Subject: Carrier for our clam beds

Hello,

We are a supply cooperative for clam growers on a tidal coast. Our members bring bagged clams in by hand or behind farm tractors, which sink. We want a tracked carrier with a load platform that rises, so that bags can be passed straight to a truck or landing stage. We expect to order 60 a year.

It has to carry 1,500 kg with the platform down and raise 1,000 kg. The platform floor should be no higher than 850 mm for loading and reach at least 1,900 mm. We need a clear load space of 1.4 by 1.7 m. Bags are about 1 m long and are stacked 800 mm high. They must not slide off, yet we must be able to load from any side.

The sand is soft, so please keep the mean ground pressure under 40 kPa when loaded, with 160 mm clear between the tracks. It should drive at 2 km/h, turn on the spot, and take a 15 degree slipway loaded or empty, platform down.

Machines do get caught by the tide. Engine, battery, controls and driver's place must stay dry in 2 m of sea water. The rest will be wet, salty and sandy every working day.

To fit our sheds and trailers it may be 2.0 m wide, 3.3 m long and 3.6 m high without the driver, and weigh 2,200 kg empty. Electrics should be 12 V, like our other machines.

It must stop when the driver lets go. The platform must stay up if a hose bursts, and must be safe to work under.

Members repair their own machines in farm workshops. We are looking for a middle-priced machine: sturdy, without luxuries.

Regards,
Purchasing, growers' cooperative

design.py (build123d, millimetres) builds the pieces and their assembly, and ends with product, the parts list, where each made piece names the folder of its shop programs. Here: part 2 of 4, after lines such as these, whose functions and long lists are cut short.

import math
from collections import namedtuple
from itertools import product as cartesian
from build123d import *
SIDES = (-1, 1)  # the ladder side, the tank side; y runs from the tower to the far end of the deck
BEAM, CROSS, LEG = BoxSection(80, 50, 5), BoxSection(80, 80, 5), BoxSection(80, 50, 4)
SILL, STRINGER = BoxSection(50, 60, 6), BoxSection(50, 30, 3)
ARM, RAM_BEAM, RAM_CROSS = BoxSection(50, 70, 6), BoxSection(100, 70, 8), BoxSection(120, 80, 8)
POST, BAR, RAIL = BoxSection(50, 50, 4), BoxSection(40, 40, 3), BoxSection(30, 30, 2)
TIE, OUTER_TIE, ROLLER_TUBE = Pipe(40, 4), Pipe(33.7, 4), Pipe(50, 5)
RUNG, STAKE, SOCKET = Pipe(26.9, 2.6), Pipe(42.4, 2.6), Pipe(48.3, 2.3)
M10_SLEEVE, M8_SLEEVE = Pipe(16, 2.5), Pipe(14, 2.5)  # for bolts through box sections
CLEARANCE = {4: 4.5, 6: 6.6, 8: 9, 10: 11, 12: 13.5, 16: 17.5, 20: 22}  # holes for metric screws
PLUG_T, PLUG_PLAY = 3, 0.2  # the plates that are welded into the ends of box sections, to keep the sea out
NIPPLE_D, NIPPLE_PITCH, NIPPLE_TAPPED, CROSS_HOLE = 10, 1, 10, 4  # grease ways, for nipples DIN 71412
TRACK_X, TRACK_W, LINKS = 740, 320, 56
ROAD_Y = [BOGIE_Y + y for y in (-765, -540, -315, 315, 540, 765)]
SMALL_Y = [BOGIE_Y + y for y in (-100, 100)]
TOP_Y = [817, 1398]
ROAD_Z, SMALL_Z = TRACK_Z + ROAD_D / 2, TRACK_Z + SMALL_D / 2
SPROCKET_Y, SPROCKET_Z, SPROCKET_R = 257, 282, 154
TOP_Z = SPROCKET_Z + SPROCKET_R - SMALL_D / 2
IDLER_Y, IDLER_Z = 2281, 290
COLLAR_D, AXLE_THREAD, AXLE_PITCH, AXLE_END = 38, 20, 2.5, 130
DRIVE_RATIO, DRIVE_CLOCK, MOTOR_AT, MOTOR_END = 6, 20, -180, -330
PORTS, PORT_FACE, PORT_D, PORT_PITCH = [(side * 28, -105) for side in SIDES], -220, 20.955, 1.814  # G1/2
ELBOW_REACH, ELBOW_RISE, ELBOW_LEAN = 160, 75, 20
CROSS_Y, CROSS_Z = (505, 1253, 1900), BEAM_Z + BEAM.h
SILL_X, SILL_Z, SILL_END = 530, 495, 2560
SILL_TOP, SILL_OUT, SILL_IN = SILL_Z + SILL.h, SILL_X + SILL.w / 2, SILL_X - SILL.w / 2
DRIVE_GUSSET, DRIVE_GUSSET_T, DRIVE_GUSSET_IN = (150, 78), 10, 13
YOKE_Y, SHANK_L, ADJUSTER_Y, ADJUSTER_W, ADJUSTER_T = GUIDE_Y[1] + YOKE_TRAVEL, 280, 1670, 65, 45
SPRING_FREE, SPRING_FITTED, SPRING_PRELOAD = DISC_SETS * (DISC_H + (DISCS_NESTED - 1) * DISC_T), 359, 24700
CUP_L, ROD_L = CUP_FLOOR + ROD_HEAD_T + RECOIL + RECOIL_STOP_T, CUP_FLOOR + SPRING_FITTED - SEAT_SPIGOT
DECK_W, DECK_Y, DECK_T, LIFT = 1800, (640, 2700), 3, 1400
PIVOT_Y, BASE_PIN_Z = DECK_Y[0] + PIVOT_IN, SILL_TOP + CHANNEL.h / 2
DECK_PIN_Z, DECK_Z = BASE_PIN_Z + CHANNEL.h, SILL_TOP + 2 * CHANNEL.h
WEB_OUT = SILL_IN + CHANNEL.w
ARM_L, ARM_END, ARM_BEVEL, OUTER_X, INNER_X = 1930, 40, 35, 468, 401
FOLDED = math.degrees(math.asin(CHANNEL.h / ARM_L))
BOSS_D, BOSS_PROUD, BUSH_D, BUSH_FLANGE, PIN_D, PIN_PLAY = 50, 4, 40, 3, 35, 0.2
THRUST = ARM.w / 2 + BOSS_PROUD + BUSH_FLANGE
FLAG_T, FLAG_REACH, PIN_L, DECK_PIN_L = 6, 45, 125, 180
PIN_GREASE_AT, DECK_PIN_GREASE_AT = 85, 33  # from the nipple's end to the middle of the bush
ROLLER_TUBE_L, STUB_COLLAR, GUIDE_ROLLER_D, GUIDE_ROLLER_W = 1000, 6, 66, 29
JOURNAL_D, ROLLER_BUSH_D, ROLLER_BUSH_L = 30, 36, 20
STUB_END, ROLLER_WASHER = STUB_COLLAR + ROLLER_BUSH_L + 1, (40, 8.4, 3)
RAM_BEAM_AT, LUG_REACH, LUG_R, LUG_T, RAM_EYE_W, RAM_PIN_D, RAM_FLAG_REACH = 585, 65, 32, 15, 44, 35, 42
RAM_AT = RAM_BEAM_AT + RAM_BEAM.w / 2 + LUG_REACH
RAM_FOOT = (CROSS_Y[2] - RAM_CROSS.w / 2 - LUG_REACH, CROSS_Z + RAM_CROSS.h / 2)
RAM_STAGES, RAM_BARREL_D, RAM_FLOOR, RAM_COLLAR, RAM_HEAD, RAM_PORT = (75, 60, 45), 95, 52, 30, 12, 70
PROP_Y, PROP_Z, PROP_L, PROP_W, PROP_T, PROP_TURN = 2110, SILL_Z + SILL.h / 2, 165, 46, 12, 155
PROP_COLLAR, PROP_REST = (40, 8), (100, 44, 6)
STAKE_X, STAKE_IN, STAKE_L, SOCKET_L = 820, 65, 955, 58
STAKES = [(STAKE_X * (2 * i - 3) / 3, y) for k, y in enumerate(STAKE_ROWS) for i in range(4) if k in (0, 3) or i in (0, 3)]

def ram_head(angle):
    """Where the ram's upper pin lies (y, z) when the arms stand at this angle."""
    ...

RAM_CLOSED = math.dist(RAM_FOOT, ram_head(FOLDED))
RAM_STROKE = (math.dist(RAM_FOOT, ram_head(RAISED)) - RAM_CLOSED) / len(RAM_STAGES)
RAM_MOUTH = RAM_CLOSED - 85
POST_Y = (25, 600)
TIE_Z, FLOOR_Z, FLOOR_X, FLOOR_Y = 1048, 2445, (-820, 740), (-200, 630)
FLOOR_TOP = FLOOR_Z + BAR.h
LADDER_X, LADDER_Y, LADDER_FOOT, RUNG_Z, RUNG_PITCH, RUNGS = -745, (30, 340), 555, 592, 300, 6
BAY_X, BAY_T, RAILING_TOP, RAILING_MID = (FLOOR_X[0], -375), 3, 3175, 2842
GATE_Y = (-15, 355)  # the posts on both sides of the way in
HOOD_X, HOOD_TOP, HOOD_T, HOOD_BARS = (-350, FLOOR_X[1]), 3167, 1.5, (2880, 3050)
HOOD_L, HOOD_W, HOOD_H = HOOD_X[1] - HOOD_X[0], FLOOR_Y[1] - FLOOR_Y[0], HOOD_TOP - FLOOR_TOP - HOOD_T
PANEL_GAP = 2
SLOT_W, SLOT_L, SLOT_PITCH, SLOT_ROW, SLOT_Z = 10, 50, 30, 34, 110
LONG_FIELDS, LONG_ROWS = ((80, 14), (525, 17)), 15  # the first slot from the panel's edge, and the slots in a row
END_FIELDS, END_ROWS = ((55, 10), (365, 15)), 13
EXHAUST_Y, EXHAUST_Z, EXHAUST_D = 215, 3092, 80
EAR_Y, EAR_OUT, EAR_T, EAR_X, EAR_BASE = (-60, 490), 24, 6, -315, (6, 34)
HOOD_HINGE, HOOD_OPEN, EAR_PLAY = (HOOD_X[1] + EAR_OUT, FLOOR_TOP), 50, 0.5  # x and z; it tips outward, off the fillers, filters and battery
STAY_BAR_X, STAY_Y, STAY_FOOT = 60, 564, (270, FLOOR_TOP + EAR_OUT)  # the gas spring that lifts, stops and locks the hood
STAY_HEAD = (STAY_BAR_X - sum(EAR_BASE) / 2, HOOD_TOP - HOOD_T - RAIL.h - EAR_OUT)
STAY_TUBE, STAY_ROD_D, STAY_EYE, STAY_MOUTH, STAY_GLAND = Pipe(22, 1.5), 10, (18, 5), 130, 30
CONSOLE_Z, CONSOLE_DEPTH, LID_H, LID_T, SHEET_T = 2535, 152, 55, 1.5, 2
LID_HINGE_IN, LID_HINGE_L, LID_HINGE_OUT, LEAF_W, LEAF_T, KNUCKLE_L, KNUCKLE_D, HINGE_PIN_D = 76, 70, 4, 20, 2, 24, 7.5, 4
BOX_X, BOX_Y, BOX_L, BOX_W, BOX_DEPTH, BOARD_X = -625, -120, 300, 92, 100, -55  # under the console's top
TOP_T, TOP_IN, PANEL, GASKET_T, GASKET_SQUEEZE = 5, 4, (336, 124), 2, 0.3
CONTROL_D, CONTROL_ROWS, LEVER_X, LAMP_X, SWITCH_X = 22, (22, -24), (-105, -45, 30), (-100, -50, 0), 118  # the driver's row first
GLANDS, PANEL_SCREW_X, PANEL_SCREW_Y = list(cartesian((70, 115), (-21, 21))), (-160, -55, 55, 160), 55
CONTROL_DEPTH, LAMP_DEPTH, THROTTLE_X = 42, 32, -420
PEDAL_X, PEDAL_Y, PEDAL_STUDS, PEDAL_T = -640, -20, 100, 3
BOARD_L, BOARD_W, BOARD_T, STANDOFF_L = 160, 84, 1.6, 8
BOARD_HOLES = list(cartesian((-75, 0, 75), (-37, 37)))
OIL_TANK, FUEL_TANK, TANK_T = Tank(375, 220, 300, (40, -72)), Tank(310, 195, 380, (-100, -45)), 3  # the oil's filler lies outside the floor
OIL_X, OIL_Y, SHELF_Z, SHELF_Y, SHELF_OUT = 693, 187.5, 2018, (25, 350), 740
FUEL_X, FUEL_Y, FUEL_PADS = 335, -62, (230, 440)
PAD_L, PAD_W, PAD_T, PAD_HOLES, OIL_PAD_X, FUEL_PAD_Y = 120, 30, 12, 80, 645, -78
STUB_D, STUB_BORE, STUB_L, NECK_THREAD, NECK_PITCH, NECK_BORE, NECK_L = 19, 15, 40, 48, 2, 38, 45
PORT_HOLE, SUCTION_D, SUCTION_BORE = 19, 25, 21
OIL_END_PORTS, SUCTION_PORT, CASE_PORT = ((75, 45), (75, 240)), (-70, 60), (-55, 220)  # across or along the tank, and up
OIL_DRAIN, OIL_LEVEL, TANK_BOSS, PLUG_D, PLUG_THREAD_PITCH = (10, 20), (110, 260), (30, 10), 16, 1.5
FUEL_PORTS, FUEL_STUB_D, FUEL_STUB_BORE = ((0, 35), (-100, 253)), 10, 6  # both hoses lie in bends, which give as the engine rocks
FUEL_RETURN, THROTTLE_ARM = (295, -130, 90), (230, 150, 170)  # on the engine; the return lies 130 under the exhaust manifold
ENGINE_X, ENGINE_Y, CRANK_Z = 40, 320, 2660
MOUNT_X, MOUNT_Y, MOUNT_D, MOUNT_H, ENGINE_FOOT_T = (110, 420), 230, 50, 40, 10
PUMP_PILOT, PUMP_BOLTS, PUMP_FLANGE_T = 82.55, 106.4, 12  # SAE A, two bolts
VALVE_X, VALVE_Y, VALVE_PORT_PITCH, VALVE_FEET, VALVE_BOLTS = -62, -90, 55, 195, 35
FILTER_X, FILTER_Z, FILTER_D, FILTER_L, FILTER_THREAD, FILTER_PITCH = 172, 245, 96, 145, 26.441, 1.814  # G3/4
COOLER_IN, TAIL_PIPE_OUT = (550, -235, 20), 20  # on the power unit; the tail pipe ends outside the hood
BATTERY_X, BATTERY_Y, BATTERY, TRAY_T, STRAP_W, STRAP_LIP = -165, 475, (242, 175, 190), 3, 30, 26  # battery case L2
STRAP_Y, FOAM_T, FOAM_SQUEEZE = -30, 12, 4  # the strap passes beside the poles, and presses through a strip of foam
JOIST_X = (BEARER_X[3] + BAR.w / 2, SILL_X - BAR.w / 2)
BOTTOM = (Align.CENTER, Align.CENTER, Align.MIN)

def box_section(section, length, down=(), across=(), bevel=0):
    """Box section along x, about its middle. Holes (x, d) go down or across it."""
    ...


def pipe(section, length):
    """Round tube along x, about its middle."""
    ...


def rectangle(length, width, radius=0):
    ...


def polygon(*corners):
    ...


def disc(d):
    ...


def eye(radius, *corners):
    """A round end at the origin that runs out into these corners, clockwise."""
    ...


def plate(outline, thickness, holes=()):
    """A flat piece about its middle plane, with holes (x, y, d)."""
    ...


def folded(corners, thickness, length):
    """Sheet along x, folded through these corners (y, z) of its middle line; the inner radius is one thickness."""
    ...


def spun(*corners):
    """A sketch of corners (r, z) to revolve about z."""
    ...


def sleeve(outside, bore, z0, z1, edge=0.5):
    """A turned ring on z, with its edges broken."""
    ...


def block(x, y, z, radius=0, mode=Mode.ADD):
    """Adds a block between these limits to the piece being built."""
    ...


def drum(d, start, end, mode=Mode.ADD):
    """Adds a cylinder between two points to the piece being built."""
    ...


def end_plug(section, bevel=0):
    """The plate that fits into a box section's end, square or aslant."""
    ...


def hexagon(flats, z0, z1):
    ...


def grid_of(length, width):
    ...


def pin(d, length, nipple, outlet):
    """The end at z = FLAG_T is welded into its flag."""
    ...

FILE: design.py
DECK_PIN_TIP = FLAG_T - DECK_PIN_L
PIVOT_PIN_WAY, DECK_PIN_WAY = (FLAG_T, FLAG_T - PIN_GREASE_AT), (DECK_PIN_TIP, DECK_PIN_TIP + DECK_PIN_GREASE_AT)
RAM_PIN_WAY = (FLAG_T, -LUG_T - 1 - RAM_EYE_W / 2)


def make_pivot_pin():
    return pin(PIN_D, PIN_L, *PIVOT_PIN_WAY)


def make_deck_pin():
    return pin(PIN_D, DECK_PIN_L, *DECK_PIN_WAY)


def make_ram_pin():
    return pin(RAM_PIN_D, RAM_EYE_W + 2 * LUG_T + FLAG_T + 6, *RAM_PIN_WAY)


def flag(d, reach, screw):
    return plate(eye(d / 2 + 8, (reach + 12, 10), (reach + 12, -10)), FLAG_T, [(0, 0, d), (reach, 0, CLEARANCE[screw])])


def make_pin_flag():
    return flag(PIN_D, FLAG_REACH, 6)


def make_ram_pin_flag():
    return flag(RAM_PIN_D, RAM_FLAG_REACH, 8)


def make_service_prop():
    """Its fork takes the roller tube. Stowed it lies on its toe, and flipped over on its heel, with the fork at the tube's height."""
    drop, fork = SILL_Z - PROP_Z, PROP_L - 18
    heel = Vector(drop, drop).rotate(Axis.Z, -PROP_TURN)
    outline = eye(JOURNAL_D / 2 + 10, (heel.X, heel.Y), (fork, PROP_W / 2), (fork, -PROP_W / 2), (40, drop))
    return plate(outline, PROP_T, [(0, 0, JOURNAL_D), (PROP_L, 0, ROLLER_TUBE.d + 2)])


PROP_PIN_L = PROP_COLLAR[1] + PROP_T + 1


def make_prop_pin():
    """Its collar is welded to the sill."""
    with BuildPart() as stud:
        Cylinder(JOURNAL_D / 2 - 0.25, PROP_PIN_L, align=BOTTOM)
        chamfer(stud.edges().sort_by(Axis.Z)[-1], 0.5)
        Cylinder(PROP_COLLAR[0] / 2, PROP_COLLAR[1], align=BOTTOM)
        Hole(4)
    return stud.part


def make_prop_rest():
    return plate(rectangle(*PROP_REST[:2], 4), PROP_REST[2])


def ram_bore(stage):
    """The corners (r, z) of the bore in which this stage runs, from the gland down: its collar stops against the gland."""
    r, gland = RAM_STAGES[stage] / 2, RAM_FLOOR + 1 + RAM_COLLAR + RAM_STROKE
    return [(r + 0.05, RAM_MOUTH + stage * RAM_HEAD), (r + 0.05, gland), (r + 3.05, gland)]


def ram_outside(stage):
    """The corners (r, z) of a stage's collar, running face and head."""
    r, foot, head = RAM_STAGES[stage] / 2, RAM_FLOOR + 1, RAM_MOUTH + stage * RAM_HEAD
    return [(r + 3, foot), (r + 3, foot + RAM_COLLAR), (r, foot + RAM_COLLAR), (r, head), (r + 3, head), (r + 3, head + RAM_HEAD)]


def ram_eye(z, neck):
    drum(RAM_PIN_D + 26, (-RAM_EYE_W / 2, 0, z), (RAM_EYE_W / 2, 0, z))
    block((-RAM_EYE_W / 2, RAM_EYE_W / 2), (-20, 20), sorted((z, neck)))
    drum(RAM_PIN_D, (-RAM_EYE_W, 0, z), (RAM_EYE_W, 0, z), Mode.SUBTRACT)


def make_ram_barrel():
    with BuildPart() as barrel:
        revolve(spun((0, 40), (RAM_BARREL_D / 2 - 3, 40), (RAM_BARREL_D / 2, 43), (RAM_BARREL_D / 2, RAM_MOUTH), *ram_bore(0),
                     (ram_bore(0)[-1][0], RAM_FLOOR), (0, RAM_FLOOR)), Axis.Z)
        ram_eye(0, 42)
        drum(26, (RAM_BARREL_D / 2 - 4, 0, RAM_PORT), (RAM_BARREL_D / 2 + 30, 0, RAM_PORT))  # port with a hose burst valve
    return barrel.part


def ram_stage(stage):
    with BuildPart() as tube:
        revolve(spun(*ram_outside(stage), *ram_bore(stage + 1), (ram_bore(stage + 1)[-1][0], RAM_FLOOR + 1)), Axis.Z)
    return tube.part


def make_ram_first_stage():
    return ram_stage(0)


def make_ram_second_stage():
    return ram_stage(1)


def make_ram_plunger():
    top = ram_outside(2)[-1][1]
    with BuildPart() as plunger:
        revolve(spun((0, RAM_FLOOR + 1), *ram_outside(2), (0, top)), Axis.Z)
        ram_eye(RAM_CLOSED, top - 1)
    return plunger.part


# ================================================================ deck
DECK_L, DECK_MID = DECK_Y[1] - DECK_Y[0], sum(DECK_Y) / 2


def make_deck_side():
    return box_section(BAR, DECK_L)


def make_deck_bar():
    return box_section(BAR, DECK_W - 2 * BAR.w)


def make_deck_plate():
    return plate(rectangle(DECK_W - 6, DECK_L - 6, 5), DECK_T, [(x, y - DECK_MID, SOCKET.d + 0.1) for x, y in STAKES])


def make_stake_socket():
    return pipe(SOCKET, SOCKET_L)


def make_socket_floor():
    """It laps under the nearest deck bar, so that the socket is held at two levels."""
    return plate(eye(SOCKET.d / 2 + 5, (58, 22), (58, -22)), DECK_T, [(0, 0, 12)])


def make_stake():
    return pipe(STAKE, STAKE_L)


def make_stake_cap():
    return plate(disc(STAKE.d - 2), SHEET_T)


# ================================================================ tower
POST_L = FLOOR_Z - SILL_TOP
BEARER_L, BEARER_Y = HOOD_W - 2 * BAR.w, sum(FLOOR_Y) / 2
SHORT_BEARER_Y = (FLOOR_Y[0] + BAR.w, POST_Y[0] - BAR.w / 2)
SHELF_ARM_X = (SILL_OUT, SHELF_OUT - RAIL.w)


def make_post():
    return box_section(POST, POST_L)


def make_post_gusset():
    return plate(polygon((0, 0), (85, 0), (85, 8), (8, 60), (0, 60)), 10)


def make_long_tie():
    return box_section(BAR, 2 * SILL_IN)


def make_side_tie():
    return box_section(BAR, POST_Y[1] - POST_Y[0] - POST.w)


def make_ladder_tie():
    return box_section(BAR, -LADDER_X - BAR.w / 2 - SILL_OUT)


def make_ladder_rail():
    return box_section(BAR, FLOOR_Z - LADDER_FOOT)


def make_rung():
    return pipe(RUNG, LADDER_Y[1] - LADDER_Y[0] - BAR.w)


def make_floor_bar():
    return box_section(BAR, FLOOR_X[1] - FLOOR_X[0])


def make_floor_bearer():
    return box_section(BAR, BEARER_L)


def make_floor_joist():
    return box_section(BAR, JOIST_X[1] - JOIST_X[0])


def make_engine_joist():
    return box_section(BAR, JOIST_X[1] - JOIST_X[0], down=[(x - sum(JOIST_X) / 2, M10_SLEEVE.d) for x in MOUNT_X])


def make_mount_sleeve():
    return pipe(M10_SLEEVE, BAR.h)


def make_floor_sleeve():
    return pipe(M8_SLEEVE, BAR.h)


def short_bearer(bolts_y):
    return box_section(BAR, SHORT_BEARER_Y[1] - SHORT_BEARER_Y[0], down=[(y - sum(SHORT_BEARER_Y) / 2, M8_SLEEVE.d) for y in bolts_y])


def make_valve_bearer():
    return short_bearer([VALVE_Y + side * VALVE_BOLTS for side in SIDES])


def make_tank_bearer():
    return short_bearer([FUEL_PAD_Y + side * PAD_HOLES / 2 for side in SIDES])


def make_shelf_hanger():
    return box_section(POST, FLOOR_Z - SHELF_Z + 5)


def make_shelf_arm():
    return box_section(RAIL, SHELF_ARM_X[1] - SHELF_ARM_X[0],
                       down=[(OIL_PAD_X + side * PAD_HOLES / 2 - sum(SHELF_ARM_X) / 2, M8_SLEEVE.d) for side in SIDES])


def make_shelf_sleeve():
    return pipe(M8_SLEEVE, RAIL.h)


def make_shelf_edge():
    return box_section(RAIL, OIL_TANK.length + 30)


def make_shelf_tie():
    return box_section(RAIL, SHELF_Y[1] - SHELF_Y[0] - POST.w)


# ================================================================ driver's bay
BAY_W, BAY_MID, BAY_TOP = BAY_X[1] - BAY_X[0], sum(BAY_X) / 2, FLOOR_TOP + BAY_T
RAILING_X = (BAY_X[0] + RAIL.w / 2, BAY_X[1] - RAIL.w / 2)
RAILING_Y = (FLOOR_Y[0] + RAIL.w / 2, *GATE_Y, FLOOR_Y[1] - RAIL.w / 2)
CONSOLE_FOLD = [(-SHEET_T / 2, BAY_X[0]), (-SHEET_T / 2, BAY_X[1] + SHEET_T / 2), (CONSOLE_DEPTH - SHEET_T, BAY_X[1] + SHEET_T / 2)]
LID_FOLD = [(LID_T / 2, 0), (LID_T / 2, LID_H - LID_T / 2), (CONSOLE_DEPTH - LID_T / 2, LID_H - LID_T / 2), (CONSOLE_DEPTH - LID_T / 2, 0)]
LID_X = (BAY_X[0], BAY_X[1] + SHEET_T)
LID_CORNER = (LID_HINGE_OUT + 2 * LID_T, LID_H - 2 * LID_T)  # open, the lid hangs in front of the console, and this fold rests on it
LID_OPEN = 180 + math.degrees(math.atan2(*LID_CORNER) + math.asin((LID_HINGE_OUT - 2 * LID_T) / math.hypot(*LID_CORNER)))
TOP_MID = (sum(LID_X) / 2, FLOOR_Y[0] - SHEET_T + CONSOLE_DEPTH / 2)
BOX_FOLD = [(side * (BOX_L - SHEET_T) / 2, z) for side in SIDES for z in (BOX_DEPTH, SHEET_T / 2)[::-side]]
PANEL_SCREWS = [(x, side * PANEL_SCREW_Y) for x in PANEL_SCREW_X for side in SIDES] + [(x, 0) for x in PANEL_SCREW_X[::3]]
LEVERS, LAMPS = [(x, CONTROL_ROWS[0]) for x in LEVER_X], [(x, CONTROL_ROWS[1]) for x in LAMP_X]
STOP, KEY = [(SWITCH_X, y) for y in CONTROL_ROWS]
CONTROLS = [*LEVERS, KEY, STOP, *LAMPS]
PEDAL_HOLES = [(PEDAL_X + side * PEDAL_STUDS / 2, PEDAL_Y) for side in SIDES]


def make_bay_plate():
    return plate(rectangle(BAY_W + 20, HOOD_W, 3), BAY_T, [(x - BAY_MID - 10, y - BEARER_Y, 6) for x, y in PEDAL_HOLES])


def make_railing_post():
    return box_section(RAIL, RAILING_TOP - BAY_TOP)


def make_post_plug():
    return end_plug(RAIL)


def make_cross_rail():
    return box_section(RAIL, BAY_W - 2 * RAIL.w)


def make_seat_rail():
    return box_section(RAIL, RAILING_Y[3] - RAILING_Y[2] - RAIL.w)


def make_console_rail():
    return box_section(RAIL, RAILING_Y[1] - RAILING_Y[0] - RAIL.w)


def make_seat_edge():
    return box_section(RAIL, BAY_W - RAIL.w)


def make_seat_plate():
    length, depth = BAY_W - 4, RAILING_Y[3] - RAILING_Y[2] + RAIL.w - 4
    with BuildSketch() as outline:
        Rectangle(length, depth)
        with Locations((-length / 2, -depth / 2), (-length / 2, depth / 2), (length / 2, depth / 2)):
            Rectangle(2 * RAIL.w - 2, 2 * RAIL.w - 2, mode=Mode.SUBTRACT)
    return plate(outline.sketch, BAY_T)


def make_console_shield():
    """The console's front and its inner cheek; x is its height."""
    return folded(CONSOLE_FOLD, SHEET_T, RAILING_TOP - CONSOLE_Z)


def make_console_lid():
    """Shut, it keeps rain and stray hands off the controls."""
    return folded(LID_FOLD, LID_T, LID_X[1] - LID_X[0] - 2 * LID_T)


def make_lid_end():
    with BuildSketch() as outline:
        Rectangle(CONSOLE_DEPTH, LID_H, align=Align.MIN)
        fillet(outline.vertices().group_by(Axis.Y)[-1], 2 * LID_T)
    return plate(outline.sketch, LID_T)


def hinge_leaf(way, *knuckles):
    """Adds a leaf that lies below or above the hinge's axis, x, and its knuckles between these limits."""
    face = (LID_HINGE_OUT - LEAF_T, LID_HINGE_OUT)
    block((-LID_HINGE_L / 2, LID_HINGE_L / 2), face, sorted((way * 4.5, way * LEAF_W)))
    for x in knuckles:
        block(x, face, sorted((0, way * 5)))
        drum(KNUCKLE_D, (x[0], 0, 0), (x[1], 0, 0))


def make_fixed_leaf():
    with BuildPart() as leaf:
        hinge_leaf(-1, *[sorted((side * (KNUCKLE_L / 2 + 0.25), side * LID_HINGE_L / 2)) for side in SIDES])
        drum(HINGE_PIN_D - 0.04, (-LID_HINGE_L, 0, 0), (LID_HINGE_L, 0, 0), Mode.SUBTRACT)
    return leaf.part


def make_lid_leaf():
    with BuildPart() as leaf:
        hinge_leaf(1, (-KNUCKLE_L / 2, KNUCKLE_L / 2))
        drum(HINGE_PIN_D + 0.1, (-KNUCKLE_L, 0, 0), (KNUCKLE_L, 0, 0), Mode.SUBTRACT)
    return leaf.part


def make_hinge_pin():
    return sleeve(HINGE_PIN_D, 0, -LID_HINGE_L / 2, LID_HINGE_L / 2, 0.3)


def box_mouth():
    return rectangle(BOX_L - 2 * SHEET_T, BOX_W, 3)


def make_console_top():
    """The control box is welded tight under its window, and the panel's gasket lies round it."""
    x, y = BOX_X - TOP_MID[0], BOX_Y - TOP_MID[1]
    with BuildSketch() as outline:
        RectangleRounded(LID_X[1] - LID_X[0] - 2 * TOP_IN, CONSOLE_DEPTH - 2 * TOP_IN, 3)
        with Locations((x, y)):
            add(box_mouth(), mode=Mode.SUBTRACT)
    return plate(outline.sketch, TOP_T, [*[(x + u, y + v, 4) for u, v in PANEL_SCREWS], (THROTTLE_X - TOP_MID[0], y, CONTROL_D + 0.4)])


def make_control_box():
    """Its two ends, and the floor that carries the board and the glands; y runs along it."""
    with BuildPart() as box:
        add(folded(BOX_FOLD, SHEET_T, BOX_W))
        for along, across, d in [*[(BOARD_X + x, y, 4.2) for x, y in BOARD_HOLES], *[(x, y, 16.4) for x, y in GLANDS]]:
            drum(d, (-across, along, -1), (-across, along, SHEET_T + 1), Mode.SUBTRACT)
    return box.part


def make_control_box_side():
    with BuildSketch() as outline:
        Rectangle(BOX_L, BOX_DEPTH, align=(Align.CENTER, Align.MIN))
        fillet(outline.vertices().group_by(Axis.Y)[0], 2 * SHEET_T)
    return plate(outline.sketch, SHEET_T)


def make_panel_gasket():
    with BuildSketch() as outline:
        RectangleRounded(*PANEL, 5)
        add(box_mouth(), mode=Mode.SUBTRACT)
    return plate(outline.sketch, GASKET_T, [(x, y, CLEARANCE[4]) for x, y in PANEL_SCREWS])


def make_instrument_panel():
    holes = [(x, y, CONTROL_D + 0.4) for x, y in CONTROLS] + [(x, y, CLEARANCE[4]) for x, y in PANEL_SCREWS]
    return plate(rectangle(*PANEL, 5), SHEET_T, holes)


def make_valve_driver_board():
    with BuildPart() as board:
        extrude(rectangle(BOARD_L, BOARD_W), amount=BOARD_T)
        with Locations(*BOARD_HOLES):
            Hole(1.6)
    return board.part


def panel_control(depth, *head):
    """A control for a 22 mm hole: its head as corners (r, z), its threaded neck and its contact block."""
    with BuildPart() as control:
        revolve(spun((0, -depth), (9.5, -depth), (9.5, -14), (CONTROL_D / 2, -14), (CONTROL_D / 2, 0), *head), Axis.Z)
    return control.part


def make_control_lever():
    return panel_control(CONTROL_DEPTH, (19, 0), (19, 5), (14, 8), (8, 16), (4, 18), (4, 24), (8, 28), (9, 35), (6, 40), (0, 41))


def make_key_switch():
    with BuildPart() as switch:
        add(panel_control(CONTROL_DEPTH, (15, 0), (15, 8), (11, 12), (0, 12)))
        block((-1.5, 1.5), (-11, 11), (11, 38), 1)
    return switch.part


def make_stop_button():
    return panel_control(CONTROL_DEPTH, (15, 0), (15, 12), (9, 12), (9, 20), (20, 20), (20, 28), (14, 33), (0, 35))


def make_warning_lamp():
    return panel_control(LAMP_DEPTH, (14, 0), (14, 5), (11, 11), (0, 13))


def make_hand_throttle():
    """Pushed in, at idle."""
    return panel_control(CONTROL_DEPTH, (14, 0), (14, 8), (5, 8), (5, 20), (18, 22), (18, 36), (6, 38), (6, 42), (0, 42))


def make_foot_switch():
    with BuildPart() as switch:
        with Locations((0, 0, PEDAL_T / 2)):
            add(plate(rectangle(PEDAL_STUDS + 20, 90, 6), PEDAL_T, [(side * PEDAL_STUDS / 2, 0, CLEARANCE[6]) for side in SIDES]))
        with BuildSketch(Plane.YZ):
            add(polygon((-45, PEDAL_T), (45, PEDAL_T), (45, 14), (-35, 32), (-45, 32)))
        extrude(amount=36, both=True)
    return switch.part


# ================================================================ hood
HOOD_FRAME_X = (HOOD_X[0] + RAIL.w / 2, HOOD_X[1] - HOOD_T - RAIL.w / 2)
HOOD_FRAME_Y = (FLOOR_Y[0] + HOOD_T + RAIL.w / 2, FLOOR_Y[1] - HOOD_T - RAIL.w / 2)
PANEL_H = HOOD_H - PANEL_GAP
EXHAUST_HOLE = (EXHAUST_Y - FLOOR_Y[0], EXHAUST_Z - FLOOR_TOP - PANEL_GAP)


def slot_rows(fields, rows):
    """Each row of slots as (x of the first, y, count); every other row is staggered, and one slot shorter."""
    return [(first + row % 2 * SLOT_PITCH / 2, SLOT_Z + row * SLOT_ROW, count - row % 2) for first, count in fields for row in range(rows)]


def slotted(length, fields, rows, round_holes=()):
    with BuildSketch() as slot:
        SlotOverall(SLOT_L, SLOT_W, rotation=90)
    holes = [Pos(x + k * SLOT_PITCH, y) * slot.wire() for x, y, count in slot_rows(fields, rows) for k in range(count)]
    holes += [Pos(x, y) * Wire.make_circle(d / 2) for x, y, d in round_holes]
    with BuildPart() as panel:
        extrude(Pos(0, 0, -HOOD_T / 2) * Face(Pos(length / 2, PANEL_H / 2) * Wire.make_rect(length, PANEL_H), holes), amount=HOOD_T, dir=(0, 0, 1),
                clean=False)
    return panel.part


def make_hood_panel():
    return slotted(HOOD_L - HOOD_T, LONG_FIELDS, LONG_ROWS)


def make_hood_end_panel():
    return slotted(HOOD_W, END_FIELDS, END_ROWS, [(*EXHAUST_HOLE, EXHAUST_D)])


def make_hood_roof():
    return plate(rectangle(HOOD_L, HOOD_W), HOOD_T)


def make_hood_upright():
    return box_section(RAIL, HOOD_H)


def make_hood_long_bar():
    return box_section(RAIL, HOOD_FRAME_X[1] - HOOD_FRAME_X[0] - RAIL.w)


def make_hood_short_bar():
    return box_section(RAIL, HOOD_FRAME_Y[1] - HOOD_FRAME_Y[0] - RAIL.w)


def make_hood_ear():
    """Two pairs are the hood's hinges and one its latch, each bolted up before it is welded on; two more carry the gas spring."""
    return plate(eye(12, (EAR_OUT, EAR_BASE[1]), (EAR_OUT, EAR_BASE[0])), EAR_T, [(0, 0, CLEARANCE[8])])


STAY_CLOSED = math.dist(STAY_FOOT, STAY_HEAD)
STAY_STROKE = (Vector(HOOD_HINGE) + (Vector(STAY_HEAD) - Vector(HOOD_HINGE)).rotate(Axis.Z, -HOOD_OPEN) - Vector(STAY_FOOT)).length - STAY_CLOSED


def stay_eye(z, neck):
    d, t = STAY_EYE
    drum(d, (0, -t / 2, z), (0, t / 2, z))
    block((-STAY_ROD_D / 2, STAY_ROD_D / 2), (-t / 2, t / 2), sorted((z, neck)))
    drum(8.2, (0, -t, z), (0, t, z), Mode.SUBTRACT)


def make_gas_spring_rod():
    """Its piston meets the tube's gland when the hood is open."""
    piston = STAY_MOUTH + STAY_GLAND + STAY_STROKE
    with BuildPart() as rod:
        drum(STAY_ROD_D, (0, 0, 25), (0, 0, piston))
        drum(STAY_TUBE.d - 2 * STAY_TUBE.wall - 0.1, (0, 0, piston), (0, 0, piston + 15))
        stay_eye(0, 26)
    return rod.part


def make_gas_spring_tube():
    end = STAY_CLOSED - 30
    with BuildPart() as tube:
        drum(STAY_TUBE.d, (0, 0, STAY_MOUTH), (0, 0, end))
        drum(STAY_TUBE.d - 2 * STAY_TUBE.wall, (0, 0, STAY_MOUTH + STAY_GLAND), (0, 0, end - 8), Mode.SUBTRACT)
        drum(STAY_ROD_D + 0.1, (0, 0, STAY_MOUTH), (0, 0, end - 8), Mode.SUBTRACT)
        stay_eye(STAY_CLOSED, end - 1)
    return tube.part


# ================================================================ tanks
def tank_fold(tank):
    back, edge, top = (TANK_T - tank.w) / 2, tank.w / 2 - TANK_T, tank.h - TANK_T / 2
    return [(edge, top), (back, top), (back, TANK_T / 2), (edge, TANK_T / 2)]


def tank_shell(tank, drained=False):
    """Top, outer side and floor; it is open toward +y."""
    with BuildPart() as shell:
        add(folded(tank_fold(tank), TANK_T, tank.length - 2 * TANK_T))
        drum(NECK_BORE, (*tank.filler, tank.h - TANK_T), (*tank.filler, tank.h), Mode.SUBTRACT)
        if drained:
            drum(PORT_HOLE, (0, 0, 0), (0, 0, TANK_T), Mode.SUBTRACT)
    return shell.part


def tank_end(tank, ports=()):
    with BuildSketch() as outline:
        with Locations((-tank.w / 2, 0)):
            Rectangle(tank.w - TANK_T, tank.h, align=Align.MIN)
        fillet(outline.vertices().group_by(Axis.X)[0], 2 * TANK_T)
    return plate(outline.sketch, TANK_T, [(x, y, PORT_HOLE) for x, y in ports])


def tank_side(tank, ports, wide_ports=()):
    holes = [(x, y - tank.h / 2, d) for places, d in ((ports, PORT_HOLE), (wide_ports, SUCTION_D)) for x, y in places]
    return plate(rectangle(tank.length, tank.h), TANK_T, holes)


def make_oil_tank_shell():
    return tank_shell(OIL_TANK)


def make_oil_tank_front():
    return tank_end(OIL_TANK, OIL_END_PORTS)


def make_oil_tank_back():
    return tank_end(OIL_TANK, [OIL_DRAIN])


def make_oil_tank_side():
    return tank_side(OIL_TANK, [CASE_PORT, OIL_LEVEL], [SUCTION_PORT])


def make_fuel_tank_shell():
    return tank_shell(FUEL_TANK, drained=True)


def make_fuel_tank_end():
    return tank_end(FUEL_TANK)


def make_fuel_tank_side():
    return tank_side(FUEL_TANK, FUEL_PORTS)


def make_tank_pad():
    return plate(rectangle(PAD_L, PAD_W, 4), PAD_T, [(side * PAD_HOLES / 2, 0, 8) for side in SIDES])


def tank_stub(d, bore, hole=PORT_HOLE):
    """Welded into a tank's wall; the hose is clamped on its nipple."""
    r, spigot, collar = d / 2, hole / 2 - 0.2, hole / 2 + 4.5
    with BuildPart() as stub:
        revolve(spun((0, -TANK_T), (spigot, -TANK_T), (spigot, 0), (collar, 0), (collar, 10), (r, 10), (r, STUB_L - 4), (r - 1, STUB_L),
                     (0, STUB_L)), Axis.Z)
        Hole(bore / 2)
    return stub.part


def make_hose_stub():
    return tank_stub(STUB_D, STUB_BORE)


def make_suction_stub():
    return tank_stub(SUCTION_D, SUCTION_BORE, SUCTION_D)


def make_fuel_stub():
    return tank_stub(FUEL_STUB_D, FUEL_STUB_BORE)


def make_tank_boss():
    """Welded over a hole in a tank, for a drain plug or the sight glass."""
    with BuildPart() as boss:
        add(sleeve(TANK_BOSS[0], 0, 0, TANK_BOSS[1]))
        Hole(PLUG_D / 2)
    return boss.part

def screw_plug(flats, height):
    with BuildPart() as plug:
        drum(PLUG_D, (0, 0, -TANK_BOSS[1]), (0, 0, 0))
        drum(22, (0, 0, 0), (0, 0, 3))
        hexagon(flats, 3, height)
    return plug.part


def make_filler_neck():
    r = NECK_THREAD / 2
    with BuildPart() as neck:
        revolve(spun((0, 0), (r + 1, 0), (r + 1, NECK_L - 24), (r - 1.5, NECK_L - 24), (r - 1.5, NECK_L - 19), (r, NECK_L - 19), (r, NECK_L - 1.5),
                     (r - 1.5, NECK_L), (0, NECK_L)), Axis.Z)
        Hole(NECK_BORE / 2)
    return neck.part


def make_filler_cap():
    with BuildPart() as cap:
        add(sleeve(62, 0, -16, 10, 2))
        drum(NECK_THREAD, (0, 0, -16), (0, 0, 0), Mode.SUBTRACT)
    return cap.part


def make_fuel_cap():
    """A float on its stem turns the pointer in its top."""
    with BuildPart() as cap:
        add(make_filler_cap())
        drum(8, (0, 0, 0), (0, 0, -FUEL_TANK.h))
        drum(30, (0, 0, -200), (0, 0, -245))
        drum(40, (0, 0, 10), (0, 0, 16))
    return cap.part


# ================================================================ power pack: x along the crankshaft, from the pump's face
ENGINE_FOOT = FLOOR_TOP + MOUNT_H - CRANK_Z
TAIL_PIPE = (EXHAUST_Y - ENGINE_Y, EXHAUST_Z - CRANK_Z)
VALVE_PORTS = [(k - 2.5) * VALVE_PORT_PITCH for k in range(6)]
STRAP_LEG, STRAP_H = (BATTERY[0] + SHEET_T) / 2 + 0.5, BATTERY[2] + FOAM_T - FOAM_SQUEEZE
TRAY_FOLD = [(side * ((BATTERY[1] + TRAY_T) / 2 + 0.5), z) for side in SIDES for z in (25, -TRAY_T / 2)[::-side]]
STRAP_FOLD = [(side * y, z) for side in SIDES for y, z in [(STRAP_LEG + STRAP_LIP, SHEET_T / 2), (STRAP_LEG, SHEET_T / 2),
                                                           (STRAP_LEG, STRAP_H + SHEET_T / 2)][::-side]]
STRAP_STUD = BATTERY[0] / 2 + STRAP_LIP - 8
POLES = [(side * 92, 60) for side in SIDES]


def make_engine():
    with BuildPart() as engine:
        drum(310, (0, 0, 0), (70, 0, 0))  # flywheel housing
        block((60, 440), (-105, 105), (-95, 225), 14)  # block
        block((110, 410), (-85, 85), (-195, -80), 18)  # sump
        block((80, 430), (-85, 85), (215, 295), 8)  # head
        block((95, 415), (-25, 70), (280, 345), 16)  # rocker cover
        drum(36, (370, 22, 340), (370, 22, 362))  # oil filler
        block((430, 465), (-95, 95), (-70, 160), 12)  # timing case
        drum(130, (460, 0, 0), (495, 0, 0))  # pulley
        drum(70, (460, 0, 110), (505, 0, 110))  # water pump
        for y in (-115, 115):  # exhaust and inlet manifolds
            drum(52, (120, y, 255), (390, y, 255))
            for x in (150, 255, 360):
                drum(38, (x, y / 2, 255), (x, y, 255))
        drum(88, (65, -140, 10), (250, -140, 10))  # starter
        drum(48, (65, -145, 70), (175, -145, 70))
        drum(10, (175, -145, 70), (192, -145, 70))
        drum(118, (340, -155, 130), (480, -155, 130))  # alternator
        block((230, 400), (100, 165), (70, 185), 8)  # injection pump with the fuel solenoid
        drum(34, (180, 135, 130), (235, 135, 130))
        drum(78, (170, 100, 0), (170, 195, 0))  # oil filter
        drum(66, (295, -145, -60), (295, -145, 60))  # fuel filter
        block((275, 315), (-145, -100), (35, 60))
        drum(10, (FUEL_RETURN[0], -100, FUEL_RETURN[2]), FUEL_RETURN)
        block((170, 210), (-130, -100), (140, 175), 3)  # glow plug relay
        drum(16, (150, 30, -190), (135, 45, -320))  # oil drain hose with its cap
        block((100, 140), (-125, -100), (150, 180), 3)  # harness socket
        for x, side in cartesian(MOUNT_X, SIDES):
            x -= ENGINE_X
            block((x - 28, x + 28), sorted((side * 95, side * (MOUNT_Y + 26))), (ENGINE_FOOT, ENGINE_FOOT + ENGINE_FOOT_T))
            block((x - 28, x + 28), sorted((side * 90, side * 104)), (ENGINE_FOOT, -60))
            drum(CLEARANCE[10], (x, side * MOUNT_Y, ENGINE_FOOT), (x, side * MOUNT_Y, ENGINE_FOOT + ENGINE_FOOT_T), Mode.SUBTRACT)
        for y in (-70, 70):  # the radiator's bearers
            block((435, 630), (y - 15, y + 15), (-135, -120))
            block((425, 440), (y - 15, y + 15), (-135, -70))
        drum(PUMP_PILOT, (0, 0, 0), (45, 0, 0), Mode.SUBTRACT)
        for side in SIDES:
            drum(10, (0, side * PUMP_BOLTS / 2, 0), (24, side * PUMP_BOLTS / 2, 0), Mode.SUBTRACT)
    return engine.part


def make_fan():
    with BuildPart() as fan:
        drum(100, (505, 0, 110), (545, 0, 110))
        with Locations(*[Pos(526, 0, 110) * Rot(k * 360 / 7, 0, 0) * Pos(0, 0, 112) * Rot(0, 0, 25) for k in range(7)]):
            Box(3, 62, 140)
    return fan.part


def make_radiator():
    """Water and oil cores side by side, behind the fan's cowl."""
    with BuildPart() as radiator:
        block((560, 630), (-215, 215), (-120, -70), 8)
        block((560, 630), (-215, 215), (300, 355), 8)
        block((568, 622), (-208, 208), (-75, 305))
        with BuildSketch(Plane.YZ.offset(515)):
            with Locations((0, 110)):
                Circle(200)
                Circle(196, mode=Mode.SUBTRACT)
        extrude(amount=55)
        drum(44, (595, 120, 350), (595, 120, 375))
        for z in (-95, 328):
            drum(STUB_D, (595, -210, z), (595, -245, z))
        drum(STUB_D + 6, (595, -205, COOLER_IN[2]), (595, -252, COOLER_IN[2]))
        drum(STUB_D, (595, *COOLER_IN[1:]), COOLER_IN)
    return radiator.part


def make_silencer():
    (y, z), end = TAIL_PIPE, HOOD_X[1] + TAIL_PIPE_OUT - ENGINE_X
    with BuildPart() as silencer:
        drum(112, (110, y, z - 22), (470, y, z - 22))
        drum(40, (200, -115, 281), (200, -115, z - 40))
        drum(48, (465, y, z), (end, y, z))
        drum(44, (500, y, z), (end, y, z), Mode.SUBTRACT)
    return silencer.part


def make_air_cleaner():
    with BuildPart() as cleaner:
        drum(125, (60, 150, 385), (330, 150, 385))
        drum(135, (45, 150, 385), (80, 150, 385))
        drum(40, (300, 115, 281), (300, 115, 360))
    return cleaner.part


def make_engine_mount():
    """A rubber bobbin with an M10 thread in each end."""
    with BuildPart() as mount:
        Cylinder(MOUNT_D / 2, MOUNT_H, align=BOTTOM)
        drum(10, (0, 0, 0), (0, 0, 13), Mode.SUBTRACT)
        drum(10, (0, 0, MOUNT_H - 13), (0, 0, MOUNT_H), Mode.SUBTRACT)
    return mount.part


PISTON_AT, GEAR_AT = (-80, -170), -255
PUMP_PORTS = [(x + side * 22, -70, 30) for x in PISTON_AT for side in (1, -1)] + [(GEAR_AT, -70, 30)]
PUMP_INLET, CASE_DRAIN, PUMP_SOCKET = (GEAR_AT, 0, -95), (-215, 22, 78), (sum(PISTON_AT) / 2, -46, 102)
VALVE_INLETS = [(x, 75, 70) for x in (*VALVE_PORTS[3::-1], -172)]
VALVE_SOCKET, VALVE_BRANCH = (65, 20, 142), (110, 32, 142)


def make_triple_pump():
    """Two piston sections, each with two coils on its servo, and the gear section with the charge pump; the case drains from its top."""
    with BuildPart() as pump:
        with BuildSketch(Plane.YZ):
            SlotOverall(PUMP_BOLTS + 28, 50)
            Circle(50)
            with Locations(*[(side * PUMP_BOLTS / 2, 0) for side in SIDES]):
                Circle(CLEARANCE[10] / 2, mode=Mode.SUBTRACT)
        extrude(amount=-PUMP_FLANGE_T)
        drum(PUMP_PILOT - 0.05, (0, 0, 0), (6, 0, 0))
        drum(22, (0, 0, 0), (38, 0, 0))
        drum(70, (0, 0, 0), (GEAR_AT, 0, 0))
        for x, length in zip((*PISTON_AT, GEAR_AT), (84, 84, 70)):
            block((x - length / 2, x + length / 2), (-39, 39), (-62, 62), 10)
        for x in PISTON_AT:
            block((x - 36, x + 36), (-37, 3), (55, 80), 3)
            for side in SIDES:
                drum(32, (x + side * 18, -17, 78), (x + side * 18, -17, 120))
        block((PISTON_AT[1] - 28, PISTON_AT[0] + 28), (PUMP_SOCKET[1], -29), (90, 114), 3)  # wiring duct with its socket
        for x, y, z in PUMP_PORTS:
            drum(26, (x, 0, z), (x, y, z))
        drum(SUCTION_D, (GEAR_AT, 0, -50), PUMP_INLET)
        drum(STUB_D + 5, (PISTON_AT[1], CASE_DRAIN[1], 55), (PISTON_AT[1], CASE_DRAIN[1], CASE_DRAIN[2] + 14))
        drum(STUB_D, (PISTON_AT[1], *CASE_DRAIN[1:]), CASE_DRAIN)
    return pump.part


def make_valve_bank():
    """Between two end plates: a flushing and shock section for each track, and the lift's spool with its two coils; work ports below, inlets behind."""
    with BuildPart() as bank:
        for side in SIDES:
            block(sorted((side * 165, side * 178)), (-52, 52), (0, 105))
            block(sorted((side * 165, side * (VALVE_FEET + 16))), (-52, 52), (0, 10))
        for k in (-1, 0, 1):
            block(((2 * k - 1) * VALVE_PORT_PITCH + 1, (2 * k + 1) * VALVE_PORT_PITCH - 1), (-48, 48), (15, 100), 4)
        for x, y, z in VALVE_INLETS:
            drum(26, (x, 30, z), (x, y, z))
        block((-166, 166), (-40, 40), (25, 90))
        for x in VALVE_PORTS:
            drum(28, (x, 0, 20), (x, 0, -12))
            drum(28, (x, -10, 95), (x, -10, 120))
        for x in VALVE_PORTS[4:]:
            drum(45, (x, -10, 95), (x, -10, 170))
            drum(20, (x, -10, 165), (x, -10, 185))
        block((VALVE_SOCKET[0], 155), (8, VALVE_BRANCH[1]), (125, 160), 3)  # wiring duct with the harness socket
        drum(34, (FILTER_X + 6, 0, 100), (FILTER_X + 6, 0, FILTER_Z - 40))  # the filter's head, on its riser
        drum(FILTER_D - 28, (FILTER_X, 0, FILTER_Z - 45), (FILTER_X, 0, FILTER_Z))
        drum(STUB_D, (FILTER_X, 20, FILTER_Z - 24), (FILTER_X, 75, FILTER_Z - 24))
        drum(FILTER_THREAD, (FILTER_X, 0, FILTER_Z), (FILTER_X, 0, FILTER_Z + 20))
        for x, y in grid_of(2 * VALVE_FEET, 2 * VALVE_BOLTS):
            drum(CLEARANCE[8], (x, y, 0), (x, y, 10), Mode.SUBTRACT)
    return bank.part


def make_return_filter():
    with BuildPart() as can:
        add(sleeve(FILTER_D, 0, 0, FILTER_L, 6))
        drum(FILTER_THREAD, (0, 0, 0), (0, 0, 24), Mode.SUBTRACT)
    return can.part


def make_battery():
    length, width, height = BATTERY
    with BuildPart() as battery:
        block((-length / 2, length / 2), (-width / 2, width / 2), (0, height), 4)
        for x, y in POLES:
            drum(18, (x, y, height), (x, y, height + 18))
    return battery.part


def pole_clamp(*limits):
    with BuildPart() as clamp:
        drum(30, (0, 0, 0), (0, 0, 16))
        block(*limits, 2)
        block((-9, 9), (8, 30), (0, 16))
        drum(18, (0, 0, 0), (0, 0, 18), Mode.SUBTRACT)
        block((-1, 1), (0, 31), (0, 17), mode=Mode.SUBTRACT)
        drum(CLEARANCE[6], (0, 22, 8), (10, 22, 8), Mode.SUBTRACT)
        drum(6, (0, 22, 8), (-10, 22, 8), Mode.SUBTRACT)
    return clamp.part


def make_isolator():
    with BuildPart() as isolator:
        add(pole_clamp((-14, 14), (-62, -10), (2, 16)))
        drum(32, (0, -38, 14), (0, -38, 40))
    return isolator.part


def make_fuse_box():
    return pole_clamp((-22, 22), (-62, -11), (2, 26))


def make_battery_tray():
    with BuildPart() as tray:
        add(folded(TRAY_FOLD, TRAY_T, BATTERY[0] + 2 * STRAP_LIP + 12))
        for side in SIDES:
            drum(6, (side * STRAP_STUD, STRAP_Y, -TRAY_T), (side * STRAP_STUD, STRAP_Y, 0), Mode.SUBTRACT)
    return tray.part


def make_battery_strap():
    with BuildPart() as strap:
        add(folded(STRAP_FOLD, SHEET_T, STRAP_W))
        for side in SIDES:
            drum(8, (0, side * STRAP_STUD, -1), (0, side * STRAP_STUD, SHEET_T + 1), Mode.SUBTRACT)
    return strap.part


# ================================================================ standard parts
HEXAGONS = {6: (10, 4, 5.2, 7), 8: (13, 5.3, 6.8, 9.2), 10: (16, 6.4, 8.4, 11.4), 12: (18, 7.5, 10.8, 14.4), 16: (24, 10), 20: (30, 12.5, 18, 24)}  # flats, head, nut, lock nut


def hex_bolt(d, length):
    with BuildPart() as bolt:
        hexagon(HEXAGONS[d][0], 0, HEXAGONS[d][1])
        drum(d, (0, 0, 0), (0, 0, -length))
    return bolt.part


def hex_nut(d, flats, height, collar=0, flange=0):
    with BuildPart() as nut:
        hexagon(flats, 0, height)
        if collar:
            Cylinder(0.47 * flats, collar, align=BOTTOM)
        if flange:
            Cylinder(flange / 2, 3, align=BOTTOM)
        Hole(d / 2)
    return nut.part


def lock_nut(d):
    return hex_nut(d, HEXAGONS[d][0], *HEXAGONS[d][2:])


def pan_screw(d, length, head_d, head_h):
    with BuildPart() as screw:
        revolve(spun((0, -length), (d / 2, -length), (d / 2, 0), (head_d / 2, 0), (head_d / 2, 0.35 * head_h), (0.25 * head_d, head_h), (0, head_h)),
                Axis.Z)
    return screw.part


def wing_nut(d):
    wing = [(0.85 * d, 0.5 * d), (2.5 * d, 2.1 * d), (1.75 * d, 2.6 * d), (0.6 * d, 1.25 * d)]
    with BuildPart() as nut:
        Cone(d, 0.8 * d, 1.3 * d, align=BOTTOM)
        with BuildSketch(Plane.XZ):
            Polygon(*wing, *[(-x, z) for x, z in reversed(wing)], align=None)
        extrude(amount=0.2 * d, both=True)
        Hole(d / 2)
    return nut.part


def make_grease_nipple():
    with BuildPart() as nipple:
        hexagon(11, 0, 3)
        revolve(spun((0, -5.5), (NIPPLE_D / 2, -5.5), (NIPPLE_D / 2, 0), (4, 0), (4, 3), (2.4, 5.5), (3.25, 7.5), (3.25, 8.5), (2, 10.5), (0, 10.5)), Axis.Z)
    return nipple.part


def make_cable_gland():
    with BuildPart() as gland:
        hexagon(19, 0, 3.5)
        revolve(spun((0, -8), (8, -8), (8, 0), (7.6, 0), (7.6, 5.5), (10.6, 5.5), (10.6, 20), (7.6, 25), (0, 25)), Axis.Z)
        Hole(5)
    return gland.part


# ================================================================ assembly
if __name__ == "__main__":
    ALONG_X, ALONG_Y, UPRIGHT, FLIP = Rot(), Rot(0, 0, 90), Rot(0, -90, 0), Rot(180, 0, 0)
    SIDEWAYS, FACING, TURNED = Location(Plane.YZ), Location(Plane.XZ), Rot(0, 0, 180)
    REARWARD = Rot(-90, 0, 0)
    limits = {}  # the box round each copy, by the name of its piece

    def copies(name, piece, places):
        box = piece.bounding_box()
        corners = list(cartesian(*zip(box.min, box.max)))
        limits[name] = [[(min(v), max(v)) for v in zip(*[(place * Pos(corner)).position for corner in corners])] for place in places]
        return [place * piece for place in places]

    def outboard(side, x, y, z):
        """A place on one side of the machine, whose z points outward."""
        return Pos(side * x, y, z) * Rot(0, 90 * side, 0)

    def both(x, y, z, turn):
        return [Pos(side * x, y, z) * turn for side in SIDES]

    def ends(places):
        return [place * turn for place in places for turn in (Rot(), Rot(0, 180, 0))]

    def rail_places(z):
        return [Pos(side * WEB_OUT, DECK_Y[0], z) * Rot(0, 90 - 90 * side, 0) * ALONG_Y * REARWARD for side in SIDES]

    def flagged(side, x, y, z, way):
        """The place of a pin, whose z points out of its flag; the flag reaches along y, this way."""
        return outboard(side, x, y, z) * Rot(0, 0, 90 * way)

    # running gear
    road = [outboard(s, TRACK_X, y, ROAD_Z) for s in SIDES for y in ROAD_Y]
    small = [outboard(s, TRACK_X, y, z) for ys, z in ((SMALL_Y, SMALL_Z), (TOP_Y, TOP_Z)) for s in SIDES for y in ys]
    rollers = road + small
    idlers = [outboard(s, TRACK_X, IDLER_Y, IDLER_Z) for s in SIDES]
    axles = rollers + idlers
    sprockets = [outboard(s, TRACK_X, SPROCKET_Y, SPROCKET_Z) for s in SIDES]
    drives = [Pos(0, SPROCKET_Y, SPROCKET_Z) * Rot(-DRIVE_CLOCK, 0, 0) * outboard(s, TRACK_X, 0, 0) for s in SIDES]
    elbows = [Pos((drive * Pos(x, y, PORT_FACE)).position) * Rot(ELBOW_LEAN, 0, 0) * Rot(0, -90 * s, 0) * Rot(0, 0, 90 - 90 * s)
              for s, drive in zip(SIDES, drives) for x, y in PORTS[::s]]  # the upper one first
    cup_y, gusset_z = YOKE_Y - CUP_L, (CROSS_Z + DRIVE_GUSSET_IN, CROSS_Z + CROSS.h - DRIVE_GUSSET_IN)
    spring_y = cup_y - SPRING_FITTED
    cross_z, sill_z, leg_z = CROSS_Z + CROSS.h / 2, SILL_Z + SILL.h / 2, (CROSS_Z + CROSS.h + SILL_Z) / 2

    # scissor: y runs along each frame from its front pin
    outer, inner = Pos(0, PIVOT_Y, BASE_PIN_Z) * Rot(FOLDED, 0, 0), Pos(0, PIVOT_Y, DECK_PIN_Z) * Rot(-FOLDED, 0, 0)
    bosses = ([outer * outboard(s, OUTER_X, 0, 0) for s in SIDES] + [outer * outboard(s, OUTER_X, ARM_L / 2, 0) * FLIP for s in SIDES]
              + [inner * outboard(s, INNER_X, y, 0) for y in (0, ARM_L / 2) for s in SIDES])
    doublers = ((outer, OUTER_X, ARM_L / 2), (inner, INNER_X, (RAM_AT + ARM_L / 2) / 2))
    stubs = [frame * outboard(s, ROLLER_TUBE_L / 2, ARM_L, 0) for frame in (outer, inner) for s in SIDES]
    guide_rollers = [stub * Pos(0, 0, STUB_COLLAR + 0.5) for stub in stubs]
    pivot_pins = [flagged(s, WEB_OUT, PIVOT_Y, BASE_PIN_Z, 1) for s in SIDES] + [inner * flagged(-s, ARM.w / 2 - INNER_X, ARM_L / 2, 0, 1)
            for s in SIDES]
    deck_pins = [flagged(s, WEB_OUT, PIVOT_Y, DECK_PIN_Z, 1) for s in SIDES]
    lug_x = (RAM_EYE_W + LUG_T) / 2 + 1
    ram_pins = [flagged(-1, lug_x + LUG_T / 2, *RAM_FOOT, 1), inner * flagged(-1, lug_x + LUG_T / 2, RAM_AT, 0, -1)]
    arm_ends = [frame * at for frame, x, hand in ((outer, OUTER_X, -1), (inner, INNER_X, 1)) for end in SIDES
                for at in both(x, ARM_L / 2 + end * (ARM_L / 2 + ARM_END - PLUG_T / 2 / math.cos(math.radians(ARM_BEVEL))), 0,
                               Rot(-hand * ARM_BEVEL, 0, 0) * FACING)]
    shims = [at * Pos(0, 0, THRUST) for at in bosses[:6]]
    nipples = ([at * Pos(0, 0, AXLE_END) for at in axles] + [at * Pos(0, 0, FLAG_T) for at in pivot_pins + ram_pins]
               + [at * Pos(0, 0, DECK_PIN_TIP) * FLIP for at in deck_pins])
    prop_pins = [outboard(-s, -SILL_IN, PROP_Y, PROP_Z) for s in SIDES]
    props = both(SILL_IN - PROP_COLLAR[1] - 0.5 - PROP_T / 2, PROP_Y, PROP_Z, SIDEWAYS)
    washer_seats = [at * Pos(0, 0, STUB_END) for at in stubs] + [at * Pos(0, 0, PROP_PIN_L) for at in prop_pins]
    ram_way = Vector(0, ram_head(FOLDED)[0] - RAM_FOOT[0], ram_head(FOLDED)[1] - RAM_FOOT[1]).normalized()
    ram = Location(Plane((0, *RAM_FOOT), x_dir=(1, 0, 0), z_dir=ram_way))

    # tower and power pack
    floor_z = FLOOR_Z + BAR.h / 2
    feet = [Pos(s * SILL_X, y, SILL_TOP) * turn for y, turn in zip(POST_Y, (Rot(), TURNED)) for s in SIDES]
    rail_z = (RAILING_MID, RAILING_TOP - RAIL.h / 2)
    railing = [Pos(x, y, RAILING_TOP) for x, ys in zip(RAILING_X, (RAILING_Y, RAILING_Y[::3])) for y in ys]
    shelf_z = SHELF_Z + RAIL.h / 2
    hood_z = (FLOOR_TOP + RAIL.h / 2, FLOOR_TOP + HOOD_H - RAIL.h / 2)
    end_ears = [Pos(HOOD_HINGE[0], y, HOOD_HINGE[1]) * FACING * TURNED for y in EAR_Y]
    front_ear = Pos(EAR_X, FLOOR_Y[0] - EAR_OUT, FLOOR_TOP) * ALONG_Y
    stay_way = Vector(STAY_HEAD[0] - STAY_FOOT[0], 0, STAY_HEAD[1] - STAY_FOOT[1]).normalized()
    stay = Location(Plane((STAY_FOOT[0], STAY_Y, STAY_FOOT[1]), x_dir=Vector(0, 1, 0).cross(stay_way), z_dir=stay_way))
    stay_ears = [Location(Plane((x, STAY_Y, z), x_dir=(0, 0, way), z_dir=(0, 1, 0))) for (x, z), way in zip((STAY_FOOT, STAY_HEAD), SIDES)]
    stay_side = STAY_EYE[1] / 2 + EAR_PLAY
    ears = [*[at * turn * Pos(0, 0, (EAR_T + EAR_PLAY) / 2) for turn in (Rot(), FLIP) for at in end_ears],
            *[front_ear * turn * Pos(0, 0, EAR_T / 2) for turn in (FLIP, Rot())], *[at * Pos(0, 0, -stay_side - EAR_T / 2) for at in stay_ears]]
    lid_hinges = [Pos(x - s * LID_HINGE_IN, FLOOR_Y[0] - SHEET_T - LID_HINGE_OUT, RAILING_TOP) for s, x in zip(SIDES, LID_X)]
    box = Pos(BOX_X, BOX_Y, RAILING_TOP - BOX_DEPTH)
    panel = box * Pos(0, 0, BOX_DEPTH + TOP_T + GASKET_T - GASKET_SQUEEZE)
    board = box * Pos(BOARD_X, 0, STANDOFF_L)
    throttle = Pos(THROTTLE_X, BOX_Y, RAILING_TOP + TOP_T)
    pedal, pedal_studs = Pos(PEDAL_X, PEDAL_Y, BAY_TOP), [Pos(x, y, BAY_TOP) for x, y in PEDAL_HOLES]
    oil_tank = Pos(OIL_X, OIL_Y, SHELF_Z + RAIL.h + PAD_T) * ALONG_Y
    fuel_tank = Pos(FUEL_X, FUEL_Y, FLOOR_TOP + PAD_T)
    tanks = ((oil_tank, OIL_TANK), (fuel_tank, FUEL_TANK))
